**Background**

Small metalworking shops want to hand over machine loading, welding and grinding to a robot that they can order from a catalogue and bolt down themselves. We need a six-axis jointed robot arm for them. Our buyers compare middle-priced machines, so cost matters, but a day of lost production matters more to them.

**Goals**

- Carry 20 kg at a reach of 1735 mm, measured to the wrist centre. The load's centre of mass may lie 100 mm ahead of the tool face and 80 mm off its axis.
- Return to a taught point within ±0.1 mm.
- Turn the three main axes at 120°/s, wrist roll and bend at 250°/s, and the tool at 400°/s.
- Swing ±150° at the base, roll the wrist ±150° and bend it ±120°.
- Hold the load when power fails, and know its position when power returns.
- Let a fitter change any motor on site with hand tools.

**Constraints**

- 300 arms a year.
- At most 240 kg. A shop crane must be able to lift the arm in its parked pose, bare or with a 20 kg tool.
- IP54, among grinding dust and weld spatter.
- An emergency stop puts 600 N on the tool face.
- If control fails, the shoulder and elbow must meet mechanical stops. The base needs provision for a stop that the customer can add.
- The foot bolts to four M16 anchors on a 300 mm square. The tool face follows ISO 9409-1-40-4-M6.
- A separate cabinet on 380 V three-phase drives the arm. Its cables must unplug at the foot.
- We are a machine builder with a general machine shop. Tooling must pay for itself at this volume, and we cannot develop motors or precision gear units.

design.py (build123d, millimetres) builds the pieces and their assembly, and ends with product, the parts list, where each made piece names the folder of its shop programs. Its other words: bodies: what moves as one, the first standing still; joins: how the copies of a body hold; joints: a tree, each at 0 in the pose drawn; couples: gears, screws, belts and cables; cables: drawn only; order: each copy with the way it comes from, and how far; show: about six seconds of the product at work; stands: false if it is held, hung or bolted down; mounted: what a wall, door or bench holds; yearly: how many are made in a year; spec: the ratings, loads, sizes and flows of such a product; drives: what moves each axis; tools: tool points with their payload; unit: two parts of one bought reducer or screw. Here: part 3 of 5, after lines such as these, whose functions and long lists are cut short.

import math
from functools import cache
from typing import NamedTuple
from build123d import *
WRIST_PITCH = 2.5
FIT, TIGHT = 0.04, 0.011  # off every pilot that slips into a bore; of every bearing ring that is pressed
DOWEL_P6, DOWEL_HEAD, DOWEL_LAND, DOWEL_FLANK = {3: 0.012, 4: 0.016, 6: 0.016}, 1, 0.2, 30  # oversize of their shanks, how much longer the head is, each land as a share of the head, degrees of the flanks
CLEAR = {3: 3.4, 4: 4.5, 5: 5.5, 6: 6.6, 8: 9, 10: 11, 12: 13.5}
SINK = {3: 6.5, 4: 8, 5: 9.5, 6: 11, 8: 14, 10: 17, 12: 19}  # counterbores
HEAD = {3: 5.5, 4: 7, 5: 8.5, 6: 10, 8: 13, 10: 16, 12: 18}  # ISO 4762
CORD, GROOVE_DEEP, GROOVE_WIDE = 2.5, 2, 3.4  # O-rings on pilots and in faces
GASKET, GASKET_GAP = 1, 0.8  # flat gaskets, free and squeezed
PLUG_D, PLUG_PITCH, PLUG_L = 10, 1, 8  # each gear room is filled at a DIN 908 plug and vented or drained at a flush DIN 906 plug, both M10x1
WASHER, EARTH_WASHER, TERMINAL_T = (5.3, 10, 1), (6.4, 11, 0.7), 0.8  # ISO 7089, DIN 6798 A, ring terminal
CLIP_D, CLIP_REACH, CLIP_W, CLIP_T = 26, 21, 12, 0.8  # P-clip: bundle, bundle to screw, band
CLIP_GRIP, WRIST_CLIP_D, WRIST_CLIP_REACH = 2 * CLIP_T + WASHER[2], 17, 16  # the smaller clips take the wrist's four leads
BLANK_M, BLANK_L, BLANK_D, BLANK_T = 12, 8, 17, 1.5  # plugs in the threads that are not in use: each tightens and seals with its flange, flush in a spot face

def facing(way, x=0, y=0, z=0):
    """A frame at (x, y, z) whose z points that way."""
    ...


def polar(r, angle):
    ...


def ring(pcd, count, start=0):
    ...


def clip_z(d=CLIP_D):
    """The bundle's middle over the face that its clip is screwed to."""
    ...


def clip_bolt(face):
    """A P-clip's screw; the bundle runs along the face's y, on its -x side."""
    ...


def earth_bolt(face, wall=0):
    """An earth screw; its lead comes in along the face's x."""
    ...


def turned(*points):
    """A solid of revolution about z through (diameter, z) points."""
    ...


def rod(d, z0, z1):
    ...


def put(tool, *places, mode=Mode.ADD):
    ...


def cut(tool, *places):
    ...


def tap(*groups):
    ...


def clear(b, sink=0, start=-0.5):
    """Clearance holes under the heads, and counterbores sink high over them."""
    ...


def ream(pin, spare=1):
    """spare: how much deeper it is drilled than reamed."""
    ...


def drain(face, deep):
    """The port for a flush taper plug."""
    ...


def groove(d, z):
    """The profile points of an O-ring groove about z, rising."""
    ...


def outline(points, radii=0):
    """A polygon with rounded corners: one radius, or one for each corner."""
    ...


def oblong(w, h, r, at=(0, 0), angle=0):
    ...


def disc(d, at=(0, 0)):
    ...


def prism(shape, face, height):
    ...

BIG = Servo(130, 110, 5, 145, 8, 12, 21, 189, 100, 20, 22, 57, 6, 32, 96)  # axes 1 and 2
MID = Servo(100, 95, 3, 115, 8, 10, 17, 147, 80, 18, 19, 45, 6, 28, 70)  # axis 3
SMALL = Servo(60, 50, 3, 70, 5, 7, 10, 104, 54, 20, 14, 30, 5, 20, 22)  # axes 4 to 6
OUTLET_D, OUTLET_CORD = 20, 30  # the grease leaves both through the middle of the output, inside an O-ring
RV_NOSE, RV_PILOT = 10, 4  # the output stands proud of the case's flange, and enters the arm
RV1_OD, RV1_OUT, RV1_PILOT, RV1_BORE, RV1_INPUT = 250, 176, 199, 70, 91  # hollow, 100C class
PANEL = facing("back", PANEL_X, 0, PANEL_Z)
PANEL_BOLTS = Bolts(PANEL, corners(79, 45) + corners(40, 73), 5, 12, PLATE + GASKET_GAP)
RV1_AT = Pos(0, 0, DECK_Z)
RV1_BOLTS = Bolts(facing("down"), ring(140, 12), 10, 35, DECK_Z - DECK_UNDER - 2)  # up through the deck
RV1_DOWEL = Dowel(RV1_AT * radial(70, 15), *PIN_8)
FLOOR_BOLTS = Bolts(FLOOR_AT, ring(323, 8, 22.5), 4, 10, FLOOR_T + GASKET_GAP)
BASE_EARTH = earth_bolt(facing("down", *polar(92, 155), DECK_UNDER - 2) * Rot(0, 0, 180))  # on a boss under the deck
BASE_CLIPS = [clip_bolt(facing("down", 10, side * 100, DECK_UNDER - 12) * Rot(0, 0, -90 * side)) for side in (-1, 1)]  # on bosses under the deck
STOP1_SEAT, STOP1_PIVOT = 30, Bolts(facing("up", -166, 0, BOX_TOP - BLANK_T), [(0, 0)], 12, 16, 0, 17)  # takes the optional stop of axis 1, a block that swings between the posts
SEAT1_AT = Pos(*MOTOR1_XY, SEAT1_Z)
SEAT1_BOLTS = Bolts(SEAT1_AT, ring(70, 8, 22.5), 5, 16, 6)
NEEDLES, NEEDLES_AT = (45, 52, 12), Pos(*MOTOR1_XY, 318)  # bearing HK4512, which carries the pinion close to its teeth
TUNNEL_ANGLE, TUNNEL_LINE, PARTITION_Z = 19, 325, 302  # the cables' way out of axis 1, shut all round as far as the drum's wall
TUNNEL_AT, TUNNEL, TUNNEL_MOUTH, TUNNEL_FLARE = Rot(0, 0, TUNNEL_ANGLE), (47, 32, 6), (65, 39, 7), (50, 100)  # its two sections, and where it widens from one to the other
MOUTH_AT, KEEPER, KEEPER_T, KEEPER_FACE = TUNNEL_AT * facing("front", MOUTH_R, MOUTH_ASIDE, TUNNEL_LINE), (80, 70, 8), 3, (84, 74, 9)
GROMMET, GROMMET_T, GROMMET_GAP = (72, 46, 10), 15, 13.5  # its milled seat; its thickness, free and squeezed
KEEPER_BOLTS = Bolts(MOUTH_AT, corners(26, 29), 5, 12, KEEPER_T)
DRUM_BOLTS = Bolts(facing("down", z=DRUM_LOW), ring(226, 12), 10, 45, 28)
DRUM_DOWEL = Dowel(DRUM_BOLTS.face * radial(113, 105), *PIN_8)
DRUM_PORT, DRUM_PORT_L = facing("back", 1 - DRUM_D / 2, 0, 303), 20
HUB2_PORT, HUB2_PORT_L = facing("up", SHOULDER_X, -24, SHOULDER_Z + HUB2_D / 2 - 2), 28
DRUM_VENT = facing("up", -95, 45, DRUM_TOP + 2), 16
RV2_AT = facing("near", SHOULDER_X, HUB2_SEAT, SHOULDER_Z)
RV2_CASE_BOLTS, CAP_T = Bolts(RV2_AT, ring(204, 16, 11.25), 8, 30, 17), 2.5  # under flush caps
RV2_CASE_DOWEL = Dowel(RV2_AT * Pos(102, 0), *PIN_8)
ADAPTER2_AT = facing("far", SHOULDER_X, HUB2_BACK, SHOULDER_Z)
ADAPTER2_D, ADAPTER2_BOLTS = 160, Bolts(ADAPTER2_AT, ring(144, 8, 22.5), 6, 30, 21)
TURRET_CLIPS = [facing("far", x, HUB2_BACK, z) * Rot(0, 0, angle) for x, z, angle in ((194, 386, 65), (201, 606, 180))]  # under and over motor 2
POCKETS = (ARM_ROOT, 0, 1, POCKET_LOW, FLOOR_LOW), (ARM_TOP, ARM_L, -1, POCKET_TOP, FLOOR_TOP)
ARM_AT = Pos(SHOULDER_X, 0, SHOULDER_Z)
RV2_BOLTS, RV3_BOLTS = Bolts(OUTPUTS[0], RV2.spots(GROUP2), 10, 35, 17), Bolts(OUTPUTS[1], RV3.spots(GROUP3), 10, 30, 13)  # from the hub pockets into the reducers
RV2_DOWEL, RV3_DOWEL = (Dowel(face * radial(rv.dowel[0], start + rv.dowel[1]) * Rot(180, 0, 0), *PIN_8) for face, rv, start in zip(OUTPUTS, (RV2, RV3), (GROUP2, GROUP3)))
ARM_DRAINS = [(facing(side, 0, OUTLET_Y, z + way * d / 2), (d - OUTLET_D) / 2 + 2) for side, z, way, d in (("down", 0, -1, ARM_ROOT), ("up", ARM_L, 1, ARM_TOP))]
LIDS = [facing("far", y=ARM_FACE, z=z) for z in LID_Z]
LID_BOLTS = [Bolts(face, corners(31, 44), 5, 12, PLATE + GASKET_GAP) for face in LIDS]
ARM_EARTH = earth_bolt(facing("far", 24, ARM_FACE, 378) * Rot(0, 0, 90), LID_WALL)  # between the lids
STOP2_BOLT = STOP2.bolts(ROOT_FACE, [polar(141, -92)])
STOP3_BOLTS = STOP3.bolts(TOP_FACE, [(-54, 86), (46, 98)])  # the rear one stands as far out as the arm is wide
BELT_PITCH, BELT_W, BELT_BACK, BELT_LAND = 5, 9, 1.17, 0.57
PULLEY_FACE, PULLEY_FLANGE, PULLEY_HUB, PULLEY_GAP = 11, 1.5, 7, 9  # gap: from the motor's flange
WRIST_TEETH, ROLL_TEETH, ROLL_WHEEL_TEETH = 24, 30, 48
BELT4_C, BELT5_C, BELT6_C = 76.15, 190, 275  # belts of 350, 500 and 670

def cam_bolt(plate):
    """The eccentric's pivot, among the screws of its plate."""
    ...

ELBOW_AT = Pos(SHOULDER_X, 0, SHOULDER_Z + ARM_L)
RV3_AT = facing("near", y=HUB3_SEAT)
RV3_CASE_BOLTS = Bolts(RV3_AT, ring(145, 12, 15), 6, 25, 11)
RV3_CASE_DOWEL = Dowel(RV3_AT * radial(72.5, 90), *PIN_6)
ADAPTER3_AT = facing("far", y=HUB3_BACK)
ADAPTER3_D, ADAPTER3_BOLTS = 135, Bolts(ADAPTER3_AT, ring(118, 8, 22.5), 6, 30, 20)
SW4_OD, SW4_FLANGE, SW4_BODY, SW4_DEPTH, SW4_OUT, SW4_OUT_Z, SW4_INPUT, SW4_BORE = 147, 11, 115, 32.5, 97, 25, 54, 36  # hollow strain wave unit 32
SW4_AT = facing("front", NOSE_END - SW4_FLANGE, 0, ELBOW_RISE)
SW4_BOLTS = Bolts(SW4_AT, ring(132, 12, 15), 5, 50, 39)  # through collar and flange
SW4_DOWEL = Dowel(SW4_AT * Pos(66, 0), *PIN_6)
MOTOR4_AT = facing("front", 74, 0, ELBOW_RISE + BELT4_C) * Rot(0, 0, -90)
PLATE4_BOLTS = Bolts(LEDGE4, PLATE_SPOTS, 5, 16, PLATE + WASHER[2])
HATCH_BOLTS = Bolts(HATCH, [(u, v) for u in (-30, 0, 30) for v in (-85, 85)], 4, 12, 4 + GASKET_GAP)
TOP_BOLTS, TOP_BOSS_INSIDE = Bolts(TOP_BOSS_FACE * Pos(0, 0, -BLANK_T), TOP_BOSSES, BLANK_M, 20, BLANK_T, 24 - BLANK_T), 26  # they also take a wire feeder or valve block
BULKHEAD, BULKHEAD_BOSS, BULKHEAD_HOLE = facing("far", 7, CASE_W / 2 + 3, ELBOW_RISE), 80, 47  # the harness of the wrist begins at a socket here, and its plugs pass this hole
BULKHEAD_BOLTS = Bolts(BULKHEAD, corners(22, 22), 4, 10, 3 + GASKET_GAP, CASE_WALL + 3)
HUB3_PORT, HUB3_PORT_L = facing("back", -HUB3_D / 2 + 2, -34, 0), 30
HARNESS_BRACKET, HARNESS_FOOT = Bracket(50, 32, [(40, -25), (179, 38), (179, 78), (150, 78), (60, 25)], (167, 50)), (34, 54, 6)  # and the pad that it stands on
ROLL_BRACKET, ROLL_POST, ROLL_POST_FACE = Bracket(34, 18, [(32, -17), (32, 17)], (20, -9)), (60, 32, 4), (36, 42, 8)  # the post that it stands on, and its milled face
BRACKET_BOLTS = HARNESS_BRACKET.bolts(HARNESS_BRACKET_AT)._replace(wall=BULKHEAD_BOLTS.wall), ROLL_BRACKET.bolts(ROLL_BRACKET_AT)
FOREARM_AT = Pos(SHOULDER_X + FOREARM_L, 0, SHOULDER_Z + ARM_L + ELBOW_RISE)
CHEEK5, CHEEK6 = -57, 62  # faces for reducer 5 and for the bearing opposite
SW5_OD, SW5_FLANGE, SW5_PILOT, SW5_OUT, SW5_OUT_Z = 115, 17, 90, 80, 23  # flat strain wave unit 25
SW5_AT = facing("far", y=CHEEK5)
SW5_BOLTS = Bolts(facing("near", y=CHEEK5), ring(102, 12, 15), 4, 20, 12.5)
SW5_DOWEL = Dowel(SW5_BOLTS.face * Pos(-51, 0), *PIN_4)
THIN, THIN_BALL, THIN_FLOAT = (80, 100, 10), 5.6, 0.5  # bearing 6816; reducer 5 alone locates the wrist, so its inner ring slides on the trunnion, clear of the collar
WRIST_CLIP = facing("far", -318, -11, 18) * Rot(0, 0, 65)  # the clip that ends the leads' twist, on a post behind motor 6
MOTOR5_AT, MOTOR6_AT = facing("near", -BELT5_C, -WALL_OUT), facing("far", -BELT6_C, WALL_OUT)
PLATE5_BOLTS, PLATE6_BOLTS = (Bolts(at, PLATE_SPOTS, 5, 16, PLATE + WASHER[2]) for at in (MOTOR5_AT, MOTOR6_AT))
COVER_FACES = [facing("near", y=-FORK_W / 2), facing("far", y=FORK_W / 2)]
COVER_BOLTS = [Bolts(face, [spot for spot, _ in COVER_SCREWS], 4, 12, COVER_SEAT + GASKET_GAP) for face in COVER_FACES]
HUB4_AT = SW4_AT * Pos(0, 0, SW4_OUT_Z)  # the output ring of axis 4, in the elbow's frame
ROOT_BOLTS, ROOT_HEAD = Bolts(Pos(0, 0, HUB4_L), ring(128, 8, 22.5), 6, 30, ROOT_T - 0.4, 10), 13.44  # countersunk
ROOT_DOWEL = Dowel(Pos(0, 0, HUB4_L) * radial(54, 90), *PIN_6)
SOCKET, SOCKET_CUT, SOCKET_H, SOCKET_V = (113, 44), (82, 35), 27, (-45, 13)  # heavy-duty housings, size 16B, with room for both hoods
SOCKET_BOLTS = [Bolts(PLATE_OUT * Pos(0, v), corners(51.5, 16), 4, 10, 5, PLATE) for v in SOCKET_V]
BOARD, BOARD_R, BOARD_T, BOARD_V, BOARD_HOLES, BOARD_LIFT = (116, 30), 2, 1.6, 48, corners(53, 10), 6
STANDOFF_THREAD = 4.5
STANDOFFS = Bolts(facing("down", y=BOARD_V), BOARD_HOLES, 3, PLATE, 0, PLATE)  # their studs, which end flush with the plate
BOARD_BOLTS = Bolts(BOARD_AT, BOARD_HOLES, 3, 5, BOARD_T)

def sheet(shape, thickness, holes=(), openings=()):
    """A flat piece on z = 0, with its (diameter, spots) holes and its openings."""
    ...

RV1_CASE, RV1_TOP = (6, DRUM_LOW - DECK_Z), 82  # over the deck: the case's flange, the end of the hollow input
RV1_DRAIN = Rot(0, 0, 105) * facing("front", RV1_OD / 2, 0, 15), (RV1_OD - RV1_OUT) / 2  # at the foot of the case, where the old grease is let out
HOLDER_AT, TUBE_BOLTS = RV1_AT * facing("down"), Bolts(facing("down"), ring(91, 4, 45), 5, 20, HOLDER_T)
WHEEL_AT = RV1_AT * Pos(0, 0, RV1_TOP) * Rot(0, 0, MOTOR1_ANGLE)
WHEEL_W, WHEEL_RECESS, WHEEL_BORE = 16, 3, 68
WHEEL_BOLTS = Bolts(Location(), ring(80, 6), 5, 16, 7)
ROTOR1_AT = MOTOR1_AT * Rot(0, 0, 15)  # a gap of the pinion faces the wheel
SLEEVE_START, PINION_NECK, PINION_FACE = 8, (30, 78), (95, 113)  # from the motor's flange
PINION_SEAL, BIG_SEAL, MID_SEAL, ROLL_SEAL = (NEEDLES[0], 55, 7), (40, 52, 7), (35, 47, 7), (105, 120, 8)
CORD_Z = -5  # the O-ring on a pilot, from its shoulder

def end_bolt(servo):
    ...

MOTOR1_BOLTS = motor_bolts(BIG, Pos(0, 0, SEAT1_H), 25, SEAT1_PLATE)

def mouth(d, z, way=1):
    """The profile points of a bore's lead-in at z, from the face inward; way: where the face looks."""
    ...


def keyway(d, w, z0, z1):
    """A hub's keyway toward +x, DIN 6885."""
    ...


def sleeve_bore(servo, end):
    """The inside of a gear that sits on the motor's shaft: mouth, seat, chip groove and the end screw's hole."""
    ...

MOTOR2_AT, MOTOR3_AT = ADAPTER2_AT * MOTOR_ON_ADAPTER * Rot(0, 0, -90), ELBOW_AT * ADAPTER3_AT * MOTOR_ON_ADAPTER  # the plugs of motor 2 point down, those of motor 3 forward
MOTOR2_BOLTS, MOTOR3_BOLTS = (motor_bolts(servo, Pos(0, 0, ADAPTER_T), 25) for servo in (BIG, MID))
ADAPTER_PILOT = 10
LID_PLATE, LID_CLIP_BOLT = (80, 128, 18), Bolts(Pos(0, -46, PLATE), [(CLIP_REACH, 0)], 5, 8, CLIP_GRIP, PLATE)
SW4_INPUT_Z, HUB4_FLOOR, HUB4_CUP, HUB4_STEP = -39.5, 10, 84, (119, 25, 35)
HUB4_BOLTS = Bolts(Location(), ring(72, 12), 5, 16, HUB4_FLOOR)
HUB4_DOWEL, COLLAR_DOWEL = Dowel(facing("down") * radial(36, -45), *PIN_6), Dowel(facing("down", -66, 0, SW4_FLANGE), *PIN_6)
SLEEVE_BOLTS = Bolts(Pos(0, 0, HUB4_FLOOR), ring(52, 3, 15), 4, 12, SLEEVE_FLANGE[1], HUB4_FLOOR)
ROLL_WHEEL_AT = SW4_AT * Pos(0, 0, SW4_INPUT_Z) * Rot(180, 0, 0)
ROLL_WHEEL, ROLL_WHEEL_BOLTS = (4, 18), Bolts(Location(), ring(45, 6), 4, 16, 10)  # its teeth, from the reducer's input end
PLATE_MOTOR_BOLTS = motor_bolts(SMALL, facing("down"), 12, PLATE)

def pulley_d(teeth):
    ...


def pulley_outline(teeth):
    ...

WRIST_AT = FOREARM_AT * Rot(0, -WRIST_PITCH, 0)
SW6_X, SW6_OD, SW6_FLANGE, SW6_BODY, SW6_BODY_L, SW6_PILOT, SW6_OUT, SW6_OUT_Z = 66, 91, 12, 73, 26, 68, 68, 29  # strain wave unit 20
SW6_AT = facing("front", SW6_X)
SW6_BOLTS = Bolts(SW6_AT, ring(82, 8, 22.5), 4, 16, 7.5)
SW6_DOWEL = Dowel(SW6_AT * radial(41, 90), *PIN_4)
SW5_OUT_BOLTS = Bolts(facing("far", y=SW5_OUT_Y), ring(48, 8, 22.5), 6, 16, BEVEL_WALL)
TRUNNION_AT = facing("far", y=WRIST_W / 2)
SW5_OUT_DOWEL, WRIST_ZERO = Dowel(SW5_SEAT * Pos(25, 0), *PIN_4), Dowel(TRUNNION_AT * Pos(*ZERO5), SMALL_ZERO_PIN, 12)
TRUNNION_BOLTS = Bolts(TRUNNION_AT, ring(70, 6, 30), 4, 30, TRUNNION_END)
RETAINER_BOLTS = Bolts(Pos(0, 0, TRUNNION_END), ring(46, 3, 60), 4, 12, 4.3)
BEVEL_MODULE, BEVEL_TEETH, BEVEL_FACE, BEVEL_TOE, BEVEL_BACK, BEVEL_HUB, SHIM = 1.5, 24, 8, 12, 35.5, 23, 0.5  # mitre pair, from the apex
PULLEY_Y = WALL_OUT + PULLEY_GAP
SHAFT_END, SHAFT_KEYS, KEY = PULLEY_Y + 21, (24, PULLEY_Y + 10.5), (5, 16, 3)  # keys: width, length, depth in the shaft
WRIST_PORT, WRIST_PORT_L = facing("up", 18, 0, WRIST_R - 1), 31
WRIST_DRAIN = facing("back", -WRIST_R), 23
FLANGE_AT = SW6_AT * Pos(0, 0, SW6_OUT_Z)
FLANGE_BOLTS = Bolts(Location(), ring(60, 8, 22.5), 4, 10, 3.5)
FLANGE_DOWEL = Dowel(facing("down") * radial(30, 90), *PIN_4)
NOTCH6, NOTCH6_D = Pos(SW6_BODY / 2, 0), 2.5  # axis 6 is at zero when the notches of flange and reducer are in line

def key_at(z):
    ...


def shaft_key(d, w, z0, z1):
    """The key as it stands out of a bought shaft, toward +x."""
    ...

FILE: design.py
def servo_rotor(s):
    """Shaft, magnets and key."""
    d, back = s.shaft, -s.body - s.cap_l / 2
    with BuildPart() as rotor:
        add(turned((0, back), (d, back), (d, -0.72 * s.body), (0.5 * s.size - 1.5, -0.72 * s.body), (0.5 * s.size - 1.5, -0.18 * s.body), (d + 3, -0.18 * s.body), (d + 3, s.spigot_l), (d, s.spigot_l),
                   (d, s.shaft_l - 0.5), (d - 1, s.shaft_l), (0, s.shaft_l)))
        tip = s.shaft_l - (2 if s is SMALL else 5)
        add(shaft_key(d, s.key, tip - s.key_l, tip))
        if s is not SMALL:
            tap(end_bolt(s))
    return rotor.part


def servo_brake(s):
    """Magnet, armature and friction disc."""
    d, front = 0.7 * s.size - 0.2, -0.75 * s.body
    return turned((s.shaft + 0.4, front), (d, front), (d, front - 3), (d - 6, front - 3), (d - 6, front - 6), (d, front - 6), (d, -s.body), (s.shaft + 0.4, -s.body))


def servo_encoder(s):
    end = -s.body - s.cap_l
    with BuildPart() as cap:
        add(turned((s.shaft + 0.4, -s.body), (s.cap, -s.body), (s.cap, end + 2), (s.cap - 4, end), (0, end), (0, end + s.cap_l / 2 - 1), (s.shaft + 0.4, end + s.cap_l / 2 - 1)))
        if s is SMALL:
            add(prism(oblong(18, 16, 2), facing("front", s.cap / 2 - 3, 0, end + s.cap_l / 2), s.size / 2 - s.cap / 2 + 15))
        else:
            plug = facing("front", s.cap / 2, 0, end + s.cap_l / 2 - 1)
            add(prism(oblong(24, s.cap_l - 3, 1.5), plug * Pos(0, 0, -3), 7))
            put(turned((0, 0), (14, 0), (14, 15), (12, 16), (0, 16)), plug)
    return cap.part


# ---------------------------------------------------------------- bought: reducers
def make_reducer_1_case():
    (low, high), spigot = RV1_CASE, RV1_PILOT - FIT
    with BuildPart() as case:
        add(turned((RV1_OUT + 0.8, low), (RV1_OD - 2, low), (RV1_OD, low + 1), (RV1_OD, high), (spigot, high), *groove(spigot, high + 5), (spigot, high + 9), (RV1_PILOT - 2, high + 10),
                   (RV1_INPUT + 0.4, high + 10), (RV1_INPUT + 0.4, high + 6.5), (RV1_OUT + 0.8, high + 6.5)))
        clear(DRUM_BOLTS.seen(RV1_AT), sink=32)
        ream(DRUM_DOWEL.seen(RV1_AT))
        drain(*RV1_DRAIN)
    return case.part


def make_reducer_1_carrier():
    with BuildPart() as carrier:
        add(turned(*mouth(RV1_BORE, 0, -1)[::-1], (RV1_OUT - 1, 0), (RV1_OUT - FIT, 0.5), (RV1_OUT - FIT, 70), (RV1_INPUT + 1, 70), (RV1_INPUT + 1, 19), (RV1_BORE, 19)))
        tap(RV1_BOLTS, TUBE_BOLTS)
        ream(RV1_DOWEL.seen(RV1_AT))
    return carrier.part


def make_reducer_1_input():
    with BuildPart() as shaft:
        add(turned((WHEEL_BORE, 19.5 - RV1_TOP), (RV1_INPUT - FIT, 19.5 - RV1_TOP), (RV1_INPUT - FIT, -0.5), (RV1_INPUT - 1, 0), (WHEEL_BORE, 0)))
        tap(WHEEL_BOLTS)
    return shaft.part


def cycloid_case(rv, bolts, dowel):
    spigot = rv.pilot - FIT
    with BuildPart() as case:
        add(turned((rv.out + 0.8, -rv.back), (rv.pilot - 12, -rv.back), (rv.pilot - 12, -rv.pilot_l), (rv.pilot - 1.6, -rv.pilot_l), (spigot, 0.8 - rv.pilot_l), *groove(spigot, CORD_Z), (spigot, 0), (rv.od, 0),
                   (rv.od, rv.flange - 1), (rv.od - 2, rv.flange), (rv.pilot, rv.flange), (rv.pilot, rv.flange + 4), (rv.out + 0.8, rv.flange + 4)))
        clear(bolts._replace(face=Location()), sink=20)
        ream(dowel.seen(bolts.face))
    return case.part

def cycloid_carrier(rv, bolts, dowel, frame, start):
    """The grease runs from its back along the cranks to the room of their gears, and out through the middle."""
    face, room = rv.flange + RV_NOSE, rv.crank_pcd - rv.crank + 12
    with BuildPart() as carrier:
        add(turned((rv.sleeve + 2, 2 - rv.back), (rv.out - FIT, 2 - rv.back), (rv.out - FIT, face - 0.5), (rv.out - 1, face), (OUTLET_D, face), (OUTLET_D, face - 12), (room, face - 12), (room, face - 22),
                   (rv.sleeve + 2, face - 22)))
        cut(rod(rv.crank, -rv.back, face - 12), *[Pos(*spot) for spot in ring(rv.crank_pcd, 3, start + 60)])
        tap(bolts.seen(frame))
        ream(dowel.seen(frame))
    return carrier.part


def cycloid_input(rv, servo, end):
    step = servo.shaft_l + 18
    with BuildPart() as gear:
        add(turned(*sleeve_bore(servo, end), (rv.sleeve - 9, end), (rv.sleeve - 9, step), (rv.sleeve - 3, step), (rv.sleeve, step - 4), (rv.sleeve, SLEEVE_START)))
        cut(keyway(servo.shaft, servo.key, SLEEVE_START, servo.shaft_l - 1))
    return gear.part


def make_reducer_4_housing():
    spigot = SW4_BODY - FIT
    with BuildPart() as case:
        add(turned((SW4_INPUT + 1, -SW4_DEPTH), (SW4_BODY - 1.6, -SW4_DEPTH), (spigot, 0.8 - SW4_DEPTH), (spigot, 0), (SW4_OD, 0), (SW4_OD, SW4_FLANGE), (spigot, SW4_FLANGE), (spigot, 19.2),
                   (SW4_BODY - 1.6, 20), (SW4_OUT + 0.9, 20), (SW4_OUT + 0.9, 2), (45, 2), (45, -25), (SW4_INPUT + 1, -25)))
        clear(SW4_BOLTS._replace(face=Location(), grip=SW4_FLANGE))
        ream(SW4_DOWEL.seen(SW4_AT))
        ream(COLLAR_DOWEL.seen(Location()))
    return case.part


def make_reducer_4_output():
    with BuildPart() as output:
        add(turned((45, 2.3 - SW4_OUT_Z), (SW4_OUT - FIT, 2.3 - SW4_OUT_Z), (SW4_OUT - FIT, -0.5), (SW4_OUT - 1, 0), (45, 0)))
        tap(HUB4_BOLTS)
        ream(HUB4_DOWEL.seen(Location()))
    return output.part


def make_reducer_4_input():
    end = SW4_INPUT_Z - SW4_OUT_Z - 1
    with BuildPart() as shaft:
        add(turned((SW4_BORE, 0), (SW4_INPUT - 1, 0), (SW4_INPUT, -0.5), (SW4_INPUT, -14), (44, -14), (44, end), (SW4_BORE, end)))
        tap(ROLL_WHEEL_BOLTS)
    return shaft.part


def make_reducer_5_housing():
    with BuildPart() as case:
        add(turned((21, -SW5_FLANGE), (SW5_OD - 1, -SW5_FLANGE), (SW5_OD, 0.5 - SW5_FLANGE), (SW5_OD, 0), (SW5_PILOT - FIT, 0), (SW5_PILOT - FIT, 7.2), (SW5_PILOT - 1.6, 8), (SW5_OUT + 0.9, 8), (SW5_OUT + 0.9, -5), (21, -5)))
        clear(SW5_BOLTS.seen(SW5_AT), sink=8)
        ream(SW5_DOWEL.seen(SW5_AT))
    return case.part


def make_reducer_5_output():
    with BuildPart() as output:
        add(turned((0, SW5_OUT_Z), (0, 10), (62, 10), (62, -4.7), (SW5_OUT - FIT, -4.7), (SW5_OUT - FIT, SW5_OUT_Z - 0.5), (SW5_OUT - 1, SW5_OUT_Z)))
        tap(SW5_OUT_BOLTS.seen(SW5_AT))
        ream(SW5_OUT_DOWEL.seen(SW5_AT))
    return output.part


def make_reducer_5_input():
    """Wave generator and keyed shaft; z = 0 is the pulley's shoulder."""
    inside = CHEEK5 + PULLEY_Y
    with BuildPart() as shaft:
        add(turned((0, -inside - 9), (61, -inside - 9), (61, 4 - inside), (20, 4 - inside), (20, 0), (SMALL.shaft, 0), (SMALL.shaft, 20.5), (SMALL.shaft - 1, 21), (0, 21)))
        add(shaft_key(SMALL.shaft, SMALL.key, 2, 19))
    return shaft.part


def make_reducer_6_housing():
    with BuildPart() as case:
        add(turned((21, -14), (SW6_PILOT - 1.6, -14), (SW6_PILOT - FIT, -13.2), *groove(SW6_PILOT - FIT, CORD_Z), (SW6_PILOT - FIT, 0), (SW6_OD, 0), (SW6_OD, SW6_FLANGE), (SW6_BODY, SW6_FLANGE),
                   (SW6_BODY, SW6_BODY_L), (SW6_OUT + 0.9, SW6_BODY_L), (SW6_OUT + 0.9, 17), (57, 17), (57, -6), (21, -6)))
        clear(SW6_BOLTS._replace(face=Location()), sink=5)
        ream(SW6_DOWEL.seen(SW6_AT))
        cut(rod(NOTCH6_D, SW6_BODY_L - 8, SW6_BODY_L), NOTCH6)
    return case.part


def make_reducer_6_output():
    with BuildPart() as output:
        add(turned((0, 0), (0, -14), (50, -14), (50, -34), (56, -34), (56, -11.7), (SW6_OUT - FIT, -11.7), (SW6_OUT - FIT, -0.5), (SW6_OUT - 1, 0)))
        tap(FLANGE_BOLTS)
        ream(FLANGE_DOWEL.seen(Location()))
    return output.part


def make_reducer_6_input():
    """Wave generator and keyed shaft; z = 0 is the wrist centre."""
    shoulder = BEVEL_BACK + SHIM
    with BuildPart() as shaft:
        add(turned((0, BEVEL_TOE), (SMALL.shaft - 1, BEVEL_TOE), (SMALL.shaft, BEVEL_TOE + 0.5), (SMALL.shaft, shoulder), (20, shoulder), (20, SW6_X - 4), (49, SW6_X - 4), (49, SW6_X + 8), (0, SW6_X + 8)))
        cut(prism(oblong(KEY[1], KEY[0], KEY[0] / 2), key_at(SHAFT_KEYS[0]), 6))
    return shaft.part


# ---------------------------------------------------------------- bought: transmission
PULLEY_L, PULLEY_HUB_D = 2 * PULLEY_FLANGE + PULLEY_FACE + PULLEY_HUB, 27
SET_SCREW = 4
PULLEY_SET = facing("front", SMALL.shaft / 2 + 2 + SET_SCREW, 0, PULLEY_L - PULLEY_HUB / 2)  # bears on the key
BEVEL_SET = facing("far", 0, SMALL.shaft / 2 + SET_SCREW, 28)
BELT_TOOTH = [(0.58, 1.94), (1.07, 1.6), (1.44, 0.97), (1.6, 0)]


def pulley(teeth, flanged=True):
    """Only the motors' pulleys have flanges, so that a belt slides on to the driven one from the side."""
    rim = PULLEY_FLANGE * flanged
    with BuildPart() as wheel:
        add(prism(pulley_outline(teeth), Pos(0, 0, rim), PULLEY_L - PULLEY_HUB - 2 * rim))
        for z in (0, PULLEY_FLANGE + PULLEY_FACE) * flanged:
            add(rod(round(pulley_d(teeth) + 5), z, z + PULLEY_FLANGE))
        add(rod(PULLEY_HUB_D, PULLEY_L - PULLEY_HUB, PULLEY_L))
        cut(rod(SMALL.shaft, 0, PULLEY_L))
        cut(keyway(SMALL.shaft, SMALL.key, 0, PULLEY_L))
        cut(rod(SET_SCREW, -6, 3), PULLEY_SET)
    return wheel.part


def belt_lean(n1, n2, c):
    return math.asin((n1 - n2) * BELT_PITCH / (2 * math.pi * c))


def belt_point(n1, n2, c, s, h):
    """s along the pitch line, clockwise from the top of the motor's pulley, and h outside it."""
    r1, r2, a = n1 * BELT_PITCH / (2 * math.pi), n2 * BELT_PITCH / (2 * math.pi), belt_lean(n1, n2, c)
    run, wrap = c * math.cos(a), r2 * (math.pi - 2 * a)
    if s < run:
        return (r1 + h) * math.sin(a) + s * math.cos(a), (r1 + h) * math.cos(a) - s * math.sin(a)
    if s < run + wrap:
        x, y = polar(r2 + h, math.degrees(math.pi / 2 - a - (s - run) / r2))
        return c + x, y
    if (s := s - run - wrap) < run:
        return c + (r2 + h) * math.sin(a) - s * math.cos(a), -(r2 + h) * math.cos(a) - s * math.sin(a)
    return polar(r1 + h, math.degrees(a - math.pi / 2 - (s - run) / r1))


def belt_teeth(n1, n2, c):
    a = belt_lean(n1, n2, c)
    return round(2 * c * math.cos(a) / BELT_PITCH + (n1 * (math.pi + 2 * a) + n2 * (math.pi - 2 * a)) / (2 * math.pi))


def belt_turns(n1, n2, c):
    """How far each of the two pulleys is turned, so that a groove takes a tooth."""
    a = belt_lean(n1, n2, c)
    top, first = 90 - math.degrees(a), (0.5 - c * math.cos(a) / BELT_PITCH) % 1
    return (top + 180 / n1) % (360 / n1), (top - first * 360 / n2) % (360 / n2)


def belt(n1, n2, c):
    half = [(u, -BELT_LAND - deep) for u, deep in BELT_TOOTH]
    inside = [belt_point(n1, n2, c, (k + 0.5) * BELT_PITCH + u, h) for k in range(belt_teeth(n1, n2, c)) for u, h in [(-u, h) for u, h in half[::-1]] + half]
    r1, r2 = (n * BELT_PITCH / (2 * math.pi) + BELT_BACK for n in (n1, n2))
    one, two = belt_point(n1, n2, c, 0, BELT_BACK), belt_point(n1, n2, c, c * math.cos(belt_lean(n1, n2, c)), BELT_BACK)
    with BuildLine() as back:
        Line(one, two)
        ThreePointArc(two, (c + r2, 0), (two[0], -two[1]))
        Line((two[0], -two[1]), (one[0], -one[1]))
        ThreePointArc((one[0], -one[1]), (-r1, 0), one)
    with BuildPart() as loop:
        extrude(Face(back.wire(), [Wire.make_polygon(inside)]), amount=BELT_W, dir=(0, 0, 1), clean=False)
    return loop.part


def make_bevel_gear():
    """A straight mitre gear; the apex is the origin, a tooth and the keyway lie on +x."""
    pitch_r, m, slope = BEVEL_MODULE * BEVEL_TEETH / 2, BEVEL_MODULE, math.sqrt(0.5)
    toe = 1 - BEVEL_FACE * slope / pitch_r
    half = [(1.0 * m, -1.4 * m), (0.95 * m, -0.75 * m), (0.73 * m, 0), (0.55 * m, 0.5 * m), (0.31 * m, m)]  # along the pitch circle, up the back cone
    heel = [Vector(pitch_r + h * slope, u, pitch_r - h * slope) for u, h in half + [(-u, h) for u, h in half[::-1]]]
    tooth = Solid.make_loft([Wire.make_polygon([p * k for p in heel]) for k in (toe + 0.005, 0.997)], ruled=True)
    root_r, root_z = pitch_r - 1.2 * m * slope, pitch_r + 1.2 * m * slope
    with BuildPart() as gear:
        add(turned((SMALL.shaft, toe * root_z), (2 * toe * root_r, toe * root_z), (2 * root_r, root_z), (2 * root_r - 4, root_z + 2), (BEVEL_HUB, root_z + 2), (BEVEL_HUB, BEVEL_BACK), (SMALL.shaft, BEVEL_BACK)))
        with PolarLocations(0, BEVEL_TEETH):
            add(tooth)
        cut(keyway(SMALL.shaft, SMALL.key, 0, BEVEL_BACK))
        cut(rod(SET_SCREW, -6, 2), BEVEL_SET)
    return gear.part


def make_key():
    with BuildPart() as key:
        add(prism(oblong(KEY[1], KEY[0], KEY[0] / 2), Location(), KEY[0]))
        chamfer(key.edges().group_by(Axis.Z)[0] + key.edges().group_by(Axis.Z)[-1], 0.3)
    return key.part


# ---------------------------------------------------------------- bought: standard parts
def annulus(bore, d, t):
    return turned((bore, 0), (d, 0), (d, t), (bore, t))


def bearing_ring(bore, d, w):
    return turned((bore + 0.6, 0), (d - 0.6, 0), (d, 0.3), (d, w - 0.3), (d - 0.6, w), (bore + 0.6, w), (bore, w - 0.3), (bore, 0.3))


def make_pitch_bearing_ring(outer):
    bore, d, w = THIN
    with BuildPart() as race:
        add(bearing_ring(d - 7, d, w) if outer else bearing_ring(bore, d - 7.4, w))
        with Locations((0, 0, w / 2)):
            Torus((bore + d) / 4, THIN_BALL / 2 + FIT * outer, mode=Mode.SUBTRACT if outer else Mode.ADD)
    return race.part


def make_needle_bearing():
    """Drawn cup and needles; once pressed in, they leave the track its running clearance."""
    d, od, w = NEEDLES
    return turned((d + 1, 0), (od - 2, 0), (od, 1), (od, w - 1), (od - 2, w), (d + 1, w), (d + 1, w - 1.5), (d + FIT, w - 2), (d + FIT, 2), (d + 1, 1.5))


def shaft_seal(d, od, w):
    """Its closed side lies on z = 0; the lip faces the grease."""
    room = od - d
    case = [(0.93, 0), (1, 0.1), (1, 0.9), (0.93, 1), (0.76, 1), (0.72, 0.95), (0.72, 0.28)]
    lip = [(0.3, 0.28), (0.25, 0.42), (0.4, 0.6), (0.4, 0.88), (0.23, 0.95), (0, 0.72), (0.2, 0.28), (0.22, 0)]
    return turned(*[(d + a * room, b * w) for a, b in case], *[(d + 2 * a * w * min(1, room / 16), b * w) for a, b in lip])


def o_ring(d):
    """For the groove of a pilot of that diameter."""
    with BuildPart() as cord:
        Torus(d / 2 - GROOVE_DEEP + CORD / 2, CORD / 2)
    return cord.part


def face_ring(bore):
    """In its groove under z = 0."""
    return Pos(0, 0, CORD / 2 - GROOVE_DEEP) * o_ring(bore + 2 * GROOVE_DEEP)


def hex_socket(m, top, deep):
    with BuildPart() as socket:
        with BuildSketch(Plane.XY.offset(top)):
            RegularPolygon({3: 2.5, 4: 3, 5: 4, 6: 5, 8: 6, 10: 8, 12: 10}[m] / 2, 6, major_radius=False)
        extrude(amount=-deep)
    return socket.part


@cache
def cap_screw(m, length):
    tip = min(0.12 * m, 0.6)
    with BuildPart() as screw:
        add(turned((0, -length), (m - 2 * tip, -length), (m, tip - length), (m, 0), (HEAD[m], 0), (HEAD[m], 0.9 * m), (0.9 * HEAD[m], m), (0, m)))
        cut(hex_socket(m, m, 0.55 * m))
    return screw.part


def countersunk_screw(m, length):
    with BuildPart() as screw:
        add(turned((0, -length), (0.8 * m, -length), (m, 0.1 * m - length), (m, (m - ROOT_HEAD) / 2), (ROOT_HEAD, 0), (0, 0)))
        cut(hex_socket(m - 1, 0, 0.44 * m))
    return screw.part


def screws(bolts, *frames):
    """The screws of a pattern, on its piece at each of these frames."""
    screw = (countersunk_screw if bolts is ROOT_BOLTS else cap_screw)(bolts.m, bolts.length)
    return [frame * place * screw for frame in frames for place in bolts.places(bolts.grip)]


def make_set_screw():
    with BuildPart() as screw:
        add(turned((0, -SET_SCREW), (3.1, -SET_SCREW), (SET_SCREW, 0.48 - SET_SCREW), (SET_SCREW, 0), (0, 0)))
        with BuildSketch():
            RegularPolygon(1, 6, major_radius=False)
        extrude(amount=-1.6, mode=Mode.SUBTRACT)
    return screw.part


@cache
def dowel_pin(d, length, hole):
    """A diamond pin, pressed in up to its shoulder on z = 0. The pilot centres the joint; the head bears on two lands across the radius, and so sets the angle alone."""
    shank, head, half, high, lead = d + DOWEL_P6[d], hole - FIT, length / 2, length / 2 + DOWEL_HEAD, 0.1 * hole
    land = DOWEL_LAND * hole / 2
    waist = land + math.sqrt(head ** 2 / 4 - land ** 2) * math.tan(math.radians(DOWEL_FLANK))
    tip = waist / math.tan(math.radians(DOWEL_FLANK))
    with BuildPart() as pin:
        add(turned((0, 0), (head, 0), (head, high - lead), (head - 2 * lead, high), (0, high)))
        with BuildSketch():
            Polygon((waist, 0), (0, tip), (-waist, 0), (0, -tip), align=None)
        extrude(amount=high, mode=Mode.INTERSECT)
        add(turned((0, -half), (shank - 2 * lead, -half), (shank, lead - half), (shank, 0), (0, 0)))
    return pin.part


def dowels(name):
    return [frame * pin.face * dowel_pin(pin.d, pin.length, pin.head) for pin, frame, _ in DOWELS[name]]


def make_grease_plug():
    with BuildPart() as plug:
        add(turned((0, -PLUG_L), (8.6, -PLUG_L), (PLUG_D, 0.7 - PLUG_L), (PLUG_D, -1.5), (8.4, -1.5), (8.4, 0), (14, 0), (14, 2.5), (13, 3), (0, 3)))
        cut(hex_socket(6, 3, 5))
    return plug.part


def make_drain_plug():
    with BuildPart() as plug:
        add(turned((0, -PLUG_L), (8.8, -PLUG_L), (PLUG_D, 0.6 - PLUG_L), (PLUG_D, -0.6), (8.8, 0), (0, 0)))
        cut(hex_socket(6, 0, 4))
    return plug.part


def make_blanking_plug():
    with BuildPart() as plug:
        add(turned((0, -BLANK_L), (BLANK_M - 2, -BLANK_L), (BLANK_M, 1 - BLANK_L), (BLANK_M, 0), (BLANK_D, 0), (BLANK_D, BLANK_T), (0, BLANK_T)))
        cut(prism(oblong(8, 1.2, 0.6), facing("down", z=BLANK_T), 2))
    return plug.part


def make_screw_cap():
    """Hollow, with a barb round its skirt."""
    d = SINK[8]
    return turned((0, -1), (d - 2, -1), (d - 2, -CAP_T), (d - 0.6, -CAP_T), (d + 0.06, 0.7 - CAP_T), (d + 0.06, -1.2), (d - 0.1, -1.2), (d - 0.1, 0), (0, 0))


def make_standoff():
    with BuildPart() as standoff:
        add(turned((0, 0), (5.6, 0), (6.5, 0.45), (6.5, BOARD_LIFT - 0.45), (5.6, BOARD_LIFT), (3, BOARD_LIFT), (3, BOARD_LIFT - STANDOFF_THREAD), (0, BOARD_LIFT - STANDOFF_THREAD)))
        with BuildSketch():
            RegularPolygon(2.75, 6, major_radius=False, rotation=30)
        extrude(amount=BOARD_LIFT, mode=Mode.INTERSECT)
        add(turned((0, -STANDOFFS.length), (2.4, -STANDOFFS.length), (3, 0.3 - STANDOFFS.length), (3, -0.75), (2.35, -0.75), (2.35, 0), (0, 0)))
    return standoff.part


TERMINAL_L, TERMINAL_Z, EARTH_D = 21.5, 2, 3.4  # from the screw to the sleeve's end; the lead over the face; the lead


def make_earth_terminal():
    with BuildPart() as terminal:
        add(sheet(disc(12) + oblong(11, EARTH_D, 0.5, (6.5, 0)), TERMINAL_T, [(EARTH_WASHER[0], [(0, 0)])]))
        put(turned((0, 10.2), (4.9, 10.2), (4.9, TERMINAL_L), (EARTH_D + 0.2, TERMINAL_L), (EARTH_D + 0.2, 15), (0, 15)), facing("front", z=TERMINAL_Z))
    return terminal.part


SIGNAL_POLES = [(3, [(6.6 * u - 3.3, 5.6 * (v - 1.5)) for u in range(-4, 6) for v in range(4)])]
POWER_POLES = [(5.5, [(14.6 * (u - 1.5) - 3, 8.4 * v) for u in range(4) for v in (-1, 0, 1)]), (3, [(14.6 * (u - 1.5) + 3.5, 5.6 * (v - 1.5)) for u in range(4) for v in range(4)])]


def make_socket(poles):
    """Bulkhead housing with its keyed insert, and four pegs for the levers of the hood."""
    with BuildPart() as socket:
        add(prism(oblong(*SOCKET, 4), Pos(0, 0, GASKET_GAP), SOCKET_BOLTS[0].grip - GASKET_GAP))
        add(prism(oblong(94, SOCKET[1] - 1, 5), Pos(0, 0, GASKET_GAP), SOCKET_H - GASKET_GAP))
        put(rod(5, -28, 28), *[facing("far", u, 0, 16) for u in (-22.5, 22.5)])
        cut(prism(oblong(84, 35, 3), Pos(0, 0, 12), SOCKET_H))
        add(prism(oblong(SOCKET_CUT[0] - 4, SOCKET_CUT[1] - 4, 2), facing("down", z=GASKET_GAP), 20 + GASKET_GAP))
        add(prism(outline([(-36, -13), (36, -13), (36, 13), (-30, 13), (-36, 7)]), Pos(0, 0, 12), 9))
        for d, spots in poles:
            cut(rod(d, 14, 21), *[Pos(*spot) for spot in spots])
        clear(SOCKET_BOLTS[0]._replace(face=Location()))
    return socket.part


def make_socket_gasket():
    return sheet(oblong(*SOCKET, 4), GASKET, [(CLEAR[4], SOCKET_BOLTS[0].spots)], [oblong(*SOCKET_CUT, 2)])


BULKHEAD_FLANGE, BULKHEAD_M, BULKHEAD_BACK, BULKHEAD_THREAD, PLUG_TOP = (57, 57, 6), 50, 14, (9, 22), 60  # heights over the elbow's face
GLAND_M, GLAND_PITCH, GLAND_AT = 32, 1.5, BULKHEAD * Pos(0, 0, PLUG_TOP)
CORE_D, GLAND_H, GLAND_THREAD = 22, 35, 9  # the leads that it grips; over and under its seat


def make_elbow_socket():
    """A round bulkhead socket with a square flange; the keyway lies on +x."""
    end = BULKHEAD_THREAD[1]
    with BuildPart() as socket:
        add(prism(oblong(*BULKHEAD_FLANGE), Pos(0, 0, GASKET_GAP), BULKHEAD_BOLTS.grip - GASKET_GAP))
        add(turned((0, -BULKHEAD_BACK), (BULKHEAD_HOLE - 2, -BULKHEAD_BACK), (BULKHEAD_HOLE - 1, 1 - BULKHEAD_BACK), (BULKHEAD_HOLE - 1, 2), (BULKHEAD_M - 2, 2), (BULKHEAD_M - 2, BULKHEAD_THREAD[0]),
                   (BULKHEAD_M, BULKHEAD_THREAD[0]), (BULKHEAD_M, end), (43, end), (43, 8), (0, 8)))
        cut(prism(oblong(4, 3.2, 0.5, (21, 0)), Pos(0, 0, 8), end))
        clear(BULKHEAD_BOLTS._replace(face=Location()))
    return socket.part


def make_elbow_socket_gasket():
    return sheet(oblong(*BULKHEAD_FLANGE), GASKET, [(CLEAR[4], BULKHEAD_BOLTS.spots), (BULKHEAD_HOLE, [(0, 0)])])


def make_elbow_plug():
    """Keyed shell, coupling nut and back shell in one"""
    start, end = BULKHEAD_THREAD
    with BuildPart() as plug:
        add(turned((0, 8.5), (42.8, 8.5), (42.8, end), (BULKHEAD_M, end), (BULKHEAD_M, start + 2), (56, start + 2), (57, start + 3), (57, 31), (55, 33), (48, 33), (48, 50), (40, PLUG_TOP), (GLAND_M, PLUG_TOP),
                   (GLAND_M, PLUG_TOP - GLAND_THREAD - 3), (GLAND_M - 2, PLUG_TOP - GLAND_THREAD - 3), (GLAND_M - 2, 30), (0, 30)))
    return plug.part


def make_gland():
    """With the sealing ring under its hexagon."""
    with BuildPart() as gland:
        add(turned((CORE_D + 0.8, -GLAND_THREAD), (GLAND_M, -GLAND_THREAD), (GLAND_M, 0), (35, 0), (35, 26), (32, 32), (CORE_D + 3, GLAND_H), (CORE_D, GLAND_H), (CORE_D, 10)))
        for z, h in ((1, 7.4), (9.4, 13)):
            with BuildSketch(Plane.XY.offset(z)):
                RegularPolygon(18, 6, major_radius=False)
                Circle(17, mode=Mode.SUBTRACT)
            extrude(amount=h)
    return gland.part


def make_clip_band(d, reach):
    r = clip_z(d)
    with BuildPart() as band:
        with BuildSketch(Plane.XZ):
            add(disc(2 * r, (0, r)))
            Rectangle(reach + WASHER[1] / 2, 2 * CLIP_T, align=Align.MIN)
            add(disc(2 * r - 2 * CLIP_T, (0, r)), mode=Mode.SUBTRACT)
        extrude(amount=CLIP_W / 2, both=True)
        fillet(band.edges().filter_by(Axis.Z).group_by(Axis.X)[-1], 4.8)
        cut(rod(5.3, -1, 3), Pos(reach, 0))
    return band.part


def make_clip_liner(d):
    with BuildPart() as liner:
        put(annulus(d, 2 * (clip_z(d) - CLIP_T), 14.4), facing("near", 0, 7.2, clip_z(d)))
    return liner.part


# ---------------------------------------------------------------- where the drives lie
PLATE_AT = PANEL * Pos(0, 0, GASKET_GAP)
SQUEEZED = Pos(0, 0, (GASKET_GAP - GASKET) / 2)
BELT4, BELT5, BELT6 = (ROLL_TEETH, ROLL_WHEEL_TEETH, BELT4_C), (WRIST_TEETH, WRIST_TEETH, BELT5_C), (WRIST_TEETH, WRIST_TEETH, BELT6_C)
SMALL_AT = [ELBOW_AT * MOTOR4_AT, FOREARM_AT * MOTOR5_AT, FOREARM_AT * MOTOR6_AT]
SMALL_ROTOR_AT = [at * Rot(0, 0, belt_turns(*drive)[0]) for at, drive in zip(SMALL_AT, (BELT4, BELT5, BELT6))]
WAVE4_AT = ELBOW_AT * ROLL_WHEEL_AT * Rot(0, 0, -belt_turns(*BELT4)[1])
WAVE5_AT = FOREARM_AT * facing("near", y=-PULLEY_Y) * Rot(0, 0, belt_turns(*BELT5)[1])
SHAFT_AT = FOREARM_AT * facing("far") * Rot(0, 0, belt_turns(*BELT6)[1])
WAVE6_AT = WRIST_AT * facing("front") * Rot(0, 0, 180 / BEVEL_TEETH - belt_turns(*BELT6)[1] - WRIST_PITCH)
PULLEY_AT = [at * Pos(0, 0, PULLEY_GAP) for at in SMALL_ROTOR_AT] + [WAVE5_AT, SHAFT_AT * Pos(0, 0, PULLEY_Y)]
RV2_ON_ARM, RV3_ON_ARM = ARM_AT.inverse() * RV2_AT, ARM_AT.inverse() * ELBOW_AT * RV3_AT
HUB_AT, PIVOT_AT, TOOL_AT = ELBOW_AT * HUB4_AT, WRIST_AT * TRUNNION_AT, WRIST_AT * FLANGE_AT
LID_AT = [ARM_AT * face * Pos(0, 0, GASKET_GAP) * Rot(0, 0, angle) for face, angle in zip(LIDS, (0, 180))]  # their clips lie toward each other, away from the joints
EARTH_AT = [BASE_EARTH.face, ARM_AT * ARM_EARTH.face]
TERMINAL_AT = [at * Pos(0, 0, EARTH_WASHER[2]) for at in EARTH_AT]
SHAFT_END_AT = [ROTOR1_AT, MOTOR2_AT, MOTOR3_AT * Pos(0, 0, MID.shaft_l - BIG.shaft_l)]
BRACKET_AT = [ELBOW_AT * b.face for b in BRACKET_BOLTS]
CLIP_FACES = [*TURRET_CLIPS, *[b.face for b in BASE_CLIPS], BRACKET_AT[0] * HARNESS_BRACKET.clip_bolt().face]
WRIST_CLIP_FACES = [FOREARM_AT * WRIST_CLIP, BRACKET_AT[1] * ROLL_BRACKET.clip_bolt().face]
CLIP_AT = [at * LID_CLIP_BOLT.face for at in LID_AT] + [face * Pos(-CLIP_REACH, 0) for face in CLIP_FACES]  # arm, turret and base, two each, and the elbow
WRIST_CLIP_AT = [face * Pos(-WRIST_CLIP_REACH, 0) for face in WRIST_CLIP_FACES]
GROMMET_AT = MOUTH_AT * Pos(0, 0, -(GROMMET_GAP + GROMMET_T) / 2)
HUB_COVER_AT = [ARM_AT * facing("near", y=floor, z=z) for _, z, _, _, floor in POCKETS]
BLANK_AT = [*TOP_BOLTS.seen(ELBOW_AT.inverse()).places(), STOP1_PIVOT.face]
PORT_AT = [DRUM_PORT, HUB2_PORT, ELBOW_AT * HUB3_PORT, WRIST_AT * WRIST_PORT]
DRAIN_AT = [at * face * Pos(0, 0, -0.5) for at, (face, _) in ((Location(), DRUM_VENT), *[(ARM_AT, outlet) for outlet in ARM_DRAINS], (WRIST_AT, WRIST_DRAIN), (RV1_AT, RV1_DRAIN))]
COVER_AT = [FOREARM_AT * face for face in COVER_FACES]
CORD_AT, ADAPTER_SEAL_AT = Pos(0, 0, CORD_Z), facing("down", z=BIG_SEAL[2] + 1 - ADAPTER_PILOT)
SLIDE_BOLTS = [PLATE4_BOLTS.seen(ELBOW_AT.inverse()), PLATE5_BOLTS.seen(FOREARM_AT.inverse()), PLATE6_BOLTS.seen(FOREARM_AT.inverse())]

# name: each dowel, where the piece lies that it is pressed into with its lands across the radius, and that piece
DOWELS = {
    "Reducer dowel": [(RV1_DOWEL, Location(), "Base"), (RV2_DOWEL, ARM_AT, "Lower arm"), (RV3_DOWEL, ARM_AT, "Lower arm"), (DRUM_DOWEL, Location(), "Turret"), (RV2_CASE_DOWEL, Location(), "Turret")],
    "Elbow dowel": [(RV3_CASE_DOWEL, ELBOW_AT, "Elbow housing"), (SW4_DOWEL, ELBOW_AT, "Elbow housing"), (COLLAR_DOWEL, ELBOW_AT * SW4_AT, "Roll collar"), (HUB4_DOWEL, HUB_AT, "Roll hub")],
    "Forearm dowel": [(ROOT_DOWEL, HUB_AT, "Roll hub")],
    "Wrist dowel": [(SW5_DOWEL, FOREARM_AT, "Forearm"), (SW5_OUT_DOWEL, WRIST_AT, "Wrist body"), (SW6_DOWEL, WRIST_AT, "Wrist body"), (FLANGE_DOWEL, TOOL_AT, "Tool flange")],
}

# The cap screws are of class 12.9. Those of the cycloidal reducers are tightened on degreased faces: M10 to 74 Nm, M8 to 37, M6 to 15.
# By friction alone the carriers of axes 2 and 3 then pass 6400 and 2300 Nm, over their reducers' emergency-stop torques of 6125 and 2058 Nm.
# name: a pattern, and where its piece lies. All but the earth screws, which have toothed washers, go in with medium thread locker, and so do set screws and standoffs; it also seals the holes that are tapped through.
SCREWS = {
    "Floor screw": (FLOOR_BOLTS, Location()), "Deck screw": (RV1_BOLTS, RV1_AT), "Tube screw": (TUBE_BOLTS, RV1_AT), "Panel screw": (PANEL_BOLTS, Location()), "Board screw": (BOARD_BOLTS, PLATE_AT),
    "Socket screw": (SOCKET_BOLTS[0]._replace(face=Location()), *[PLATE_AT * b.face for b in SOCKET_BOLTS]),
    "Drum screw": (DRUM_BOLTS, Location()), "Centre gear screw": (WHEEL_BOLTS, WHEEL_AT), "Seat screw": (SEAT1_BOLTS, Location()), "Waist motor screw": (MOTOR1_BOLTS, SEAT1_AT),
    "Shoulder case screw": (RV2_CASE_BOLTS, Location()), "Shoulder carrier screw": (RV2_BOLTS, ARM_AT), "Shoulder adapter screw": (ADAPTER2_BOLTS, Location()),
    "Shoulder motor screw": (MOTOR2_BOLTS, ADAPTER2_AT), "Shaft end screw": (end_bolt(BIG), *SHAFT_END_AT), "Earth screw": (earth_bolt(Location()), *EARTH_AT),
    "Turret clip screw": (clip_bolt(Location()), *CLIP_FACES[:2]), "Base clip screw": (clip_bolt(Location()), *CLIP_FACES[2:4]), "Wrist clip screw": (clip_bolt(Location()), WRIST_CLIP_FACES[0]),
    "Keeper screw": (KEEPER_BOLTS, Location()), "Harness bracket screw": (BRACKET_BOLTS[0], ELBOW_AT), "Roll bracket screw": (BRACKET_BOLTS[1], ELBOW_AT),
    "Bracket clip screw": (ROLL_BRACKET.clip_bolt()._replace(face=Location()), CLIP_FACES[4], WRIST_CLIP_FACES[1]),
    "Eccentric screw": (cam_bolt(PLATE4_BOLTS)._replace(face=Location()), *[b.face for b in SLIDE_BOLTS]),
    "Lid screw": (LID_BOLTS[0]._replace(face=Pos(0, 0, -GASKET_GAP)), *LID_AT), "Lid clip screw": (LID_CLIP_BOLT, *LID_AT),
    "Shoulder buffer screw": (STOP2_BOLT, ARM_AT), "Buffer screw": (STOP3_BOLTS, ARM_AT), "Elbow socket screw": (BULKHEAD_BOLTS, ELBOW_AT),
    "Elbow case screw": (RV3_CASE_BOLTS, ELBOW_AT), "Elbow carrier screw": (RV3_BOLTS, ARM_AT), "Elbow adapter screw": (ADAPTER3_BOLTS, ELBOW_AT),
    "Elbow motor screw": (MOTOR3_BOLTS, ELBOW_AT * ADAPTER3_AT), "Elbow cover screw": (HATCH_BOLTS, ELBOW_AT), "Collar screw": (SW4_BOLTS, ELBOW_AT),
    "Roll pulley screw": (ROLL_WHEEL_BOLTS, WAVE4_AT), "Hub screw": (HUB4_BOLTS, HUB_AT), "Sleeve screw": (SLEEVE_BOLTS, HUB_AT), "Forearm screw": (ROOT_BOLTS, HUB_AT),
    "Wrist motor screw": (PLATE_MOTOR_BOLTS, *SMALL_AT), "Tension screw": (PLATE4_BOLTS._replace(face=Location()), *[b.face for b in SLIDE_BOLTS]),
    "Pitch case screw": (SW5_BOLTS, FOREARM_AT), "Pitch output screw": (SW5_OUT_BOLTS, WRIST_AT), "Trunnion screw": (TRUNNION_BOLTS, WRIST_AT), "Retainer screw": (RETAINER_BOLTS, PIVOT_AT),
    "Flange case screw": (SW6_BOLTS, WRIST_AT), "Flange screw": (FLANGE_BOLTS, TOOL_AT), "Wrist cover screw": (COVER_BOLTS[0]._replace(face=Location()), *COVER_AT),
}


# ---------------------------------------------------------------- harness
POWER_D, SIGNAL_D = (13, 13, 11, 7, 7, 7), 5.5  # shielded robot cables, made for 360 degrees of twist a metre
# The leads lie in two round bundles: those of motors 1 and 2, and the core of motors 3 to 6 with the arm's earth. The braided sleeves, on which the clips grip, aren't drawn
BUNDLE_ASIDE, RISER_X, BEND_R, TIGHT_R = (10.5, -9), -5, 50, 36  # in the tunnel; where both rise through axis 1; their bends, and those of the core under motor 2
FAN, GROMMET_ASIDE, SPREAD = (58, 100), (14, -13), 1.5  # between these radii the leads fan out, so that 3 mm of rubber at least lie between them in the grommet
GROMMET_FIT, GROMMET_HOLES = 0.6, 0.9  # it is so much wider than its seat, and each hole is this share of its lead
CORE_R, CORE_STEP, CORE_START = (CLIP_D - POWER_D[-1]) / 2, 50, 287
POWER_LAY = [(0, -6.6), (0, 6.6), (0, 0), *[polar(CORE_R, CORE_START + k * CORE_STEP) for k in (5, 3, 1)]]  # each lead's place in its bundle: aside and up
SIGNAL_LAY = [(9, 3), (9, -3), *[polar(CORE_R, CORE_START + k * CORE_STEP) for k in (0, 4, 6, 2)]]
EARTH_LAY = polar(CORE_R, CORE_START + 180 + 3 * CORE_STEP)
PIN_PITCH, PINS = 13.4, [(1, 0, 3, 2, 4, 5), (1, 0, 3, 4, 2, 5)]  # each motor's place in the power and the signal socket
# Axis 1 twists the 0.6 m between the base's clips and the grommet, 290 degrees a metre; the bundles lie in a loose U, which gives the length that twisting takes.
BASE_LOOP, BASE_SLACK = [(112, 52, 36), (80, 80, 156)], [(-58, 80, 156), (-58, 80, 26), (-120, 40, 44)]  # before and behind the clips; the slack lets the connector plate tip out for a new cell
MOUTH_RUN, CLIP_RUNS, ROUND_MOTOR2 = 44, (28, 68, 28, 42, 70), (274, 538)  # straight from the grommet; to and from the clips of turret and arm; x and z of the turn between the turret's clips
# Axis 2 bends a bow of 0.65 m that stands over motor 1; with the arm right forward 0.55 m is taken up. What the arm carries of it passes beside that motor.
SHOULDER_BOW = [("turret", (164, 207, 709)), ("turret", (166, 260, 813)), (None, (201, 160, 798))]
ELBOW_BOW, ELBOW_RUN = ("arm", (152, 320, 985)), 82  # it leaves the arm 300 under axis 3, outside all that the elbow sweeps, and runs straight into the clip there
# Axis 4 twists the nearly straight 0.51 m between the clips in elbow and forearm, 350 degrees a metre; from the socket to the elbow's clip the leads lie still.
WRIST_LOOP, WRIST_RUN, WRIST_LANE, WRIST_BRIDGE = (28, -82), (-25, 55), 3.3, 47  # y and x of the U behind the socket; x of the bends from the clip to the sleeve; half the pitch of the four leads; over the wrist's motors
# the power and the encoder lead of motors 1 to 3, between bundle and plug: straight on, corners, straight in
BRANCHES = [((50, [(122, 158, 318), (45, 168, 385)], 45), (24, [(110, 132, 347), (80, 156, 462), (-24, 153, 560)], 42)), ((28, [], 47), (25, [(130, 150, 345)], 45)), ((0, [], 60), (0, [], 50))]


def grommet_holes():
    leads = [(d, motor > 1, lay) for motor in range(6) for d, lay in ((POWER_D[motor], POWER_LAY[motor]), (SIGNAL_D, SIGNAL_LAY[motor]))] + [(EARTH_D, True, EARTH_LAY)]
    return [(round(GROMMET_HOLES * d, 1), [(GROMMET_ASIDE[core] + SPREAD * aside, SPREAD * up)]) for d, core, (aside, up) in leads]


def make_grommet():
    """It shuts the turret's tunnel, grips each lead, and turns the leads with the turret. Its rim is squeezed between the seat's shoulder and the keeper."""
    w, h, r = GROMMET
    return sheet(oblong(w + GROMMET_FIT, h + GROMMET_FIT, r + GROMMET_FIT / 2), GROMMET_T, grommet_holes())


def make_grommet_keeper():
    return sheet(oblong(*KEEPER), KEEPER_T, [(CLEAR[5], KEEPER_BOLTS.spots)], [oblong(*TUNNEL_MOUTH)])


def xyz(place):
    return [round(v, 2) for v in (place.position if isinstance(place, Location) else Vector(place))]


def way(frame):
    return [round(v, 4) for v in frame.z_axis.direction]


def spot(frame, x=0, y=0, z=0):
    return (frame * Pos(x, y, z)).position


def strand(bends, offset, across):
    """One lead of a bundle: the bundle's (body, corner, radius), moved sideways by offset."""
    corners_ = [Vector(corner) for _, corner, _ in bends]
    runs = [(b - a).normalized() for a, b in zip(corners_, corners_[1:])]
    aside = Vector(across) * offset[0] + runs[0].cross(Vector(across)) * offset[1]
    lead = [(bends[0][0], corners_[0] + aside, bends[0][2])]
    for (body, _, r), corner, before, after in zip(bends[1:], corners_[1:], runs, runs[1:] + runs[-1:]):
        mitre, inward = before + after, after - before * after.dot(before)
        lead.append((body, corner + aside - before * (aside.dot(mitre) / before.dot(mitre)), r - aside.dot(inward) / (inward.length or 1)))
        aside -= mitre * (2 * aside.dot(mitre) / mitre.dot(mitre))
    return lead


def laid(bends):
    """The points and directions of a lead whose (body, corner, radius) are rounded. A corner on no body is in a free span."""
    corners_ = [Vector(corner) for _, corner, _ in bends]
    runs = [(b - a).normalized() for a, b in zip(corners_, corners_[1:])]
    through = [(bends[0][0], corners_[0], runs[0])]
    for (body, _, r), corner, before, after in zip(bends[1:], corners_[1:], runs, runs[1:]):
        half = math.radians(before.get_angle(after)) / 2
        if half > 0.03:
            through.append((body, corner - before * r * math.tan(half), before))
        if half > 0.3:
            through.append((body, corner + (after - before).normalized() * (r / math.cos(half) - r), (before + after).normalized()))
        through.append((body, corner + after * r * math.tan(half), after))
    return [[body, xyz(p), [round(v, 3) for v in d]] for body, p, d in through + [(bends[-1][0], corners_[-1], runs[-1])] if body]


def clipped(body, clip, d=CLIP_D):
    return body, spot(clip, z=clip_z(d)), 0


def down_to_base(core):
    """The middle of a bundle, from the tunnel back to the connector box."""
    aside, side = BUNDLE_ASIDE[core], -1 if core else 1
    loop, slack = ([("base", (x, side * y, z), BEND_R) for x, y, z in part] for part in (BASE_LOOP, BASE_SLACK))
    return [("turret", spot(TUNNEL_AT, FAN[0], aside, TUNNEL_LINE), BEND_R), ("turret", spot(TUNNEL_AT, RISER_X, aside, TUNNEL_LINE), BEND_R - 4),
            ("base", spot(TUNNEL_AT, RISER_X, aside, BASE_LOOP[0][2]), BEND_R), *loop, clipped("base", CLIP_AT[5 - core]), *slack]


def up_to_elbow():
    """The middle of the core, from the grommet round motor 2 and up the arm, to the elbow's plug."""
    lower, upper, under, over, last = (clipped(body, CLIP_AT[k]) for body, k in (("arm", 0), ("arm", 1), ("turret", 2), ("turret", 3), ("elbow", 6)))
    beside = lambda clip, way, run, r=BEND_R: (clip[0], clip[1] + Vector(way) * run, r)
    forward, (a, b, c, d, e), (x, z) = -CLIP_AT[2].y_axis.direction, CLIP_RUNS, ROUND_MOTOR2
    turret = [("turret", spot(MOUTH_AT, GROMMET_ASIDE[1], 0, MOUTH_RUN), TIGHT_R), beside(under, forward, -a, TIGHT_R), under, beside(under, forward, b), ("turret", (x, under[1].Y, z), BEND_R),
              beside(over, (0, 0, -1), c), over, beside(over, (0, 0, 1), d)]
    arm = [beside(lower, (0, 0, -1), e), lower, upper, beside(upper, (0, 0, 1), BEND_R + 7)]
    elbow = [beside(last, (0, 1, 0), ELBOW_RUN, 70), last, ("elbow", spot(ELBOW_AT * GLAND_AT, z=GLAND_H + 50), BEND_R)]
    return [*turret, *[(*corner, BEND_R) for corner in SHOULDER_BOW], *arm, (*ELBOW_BOW, 70), *elbow]
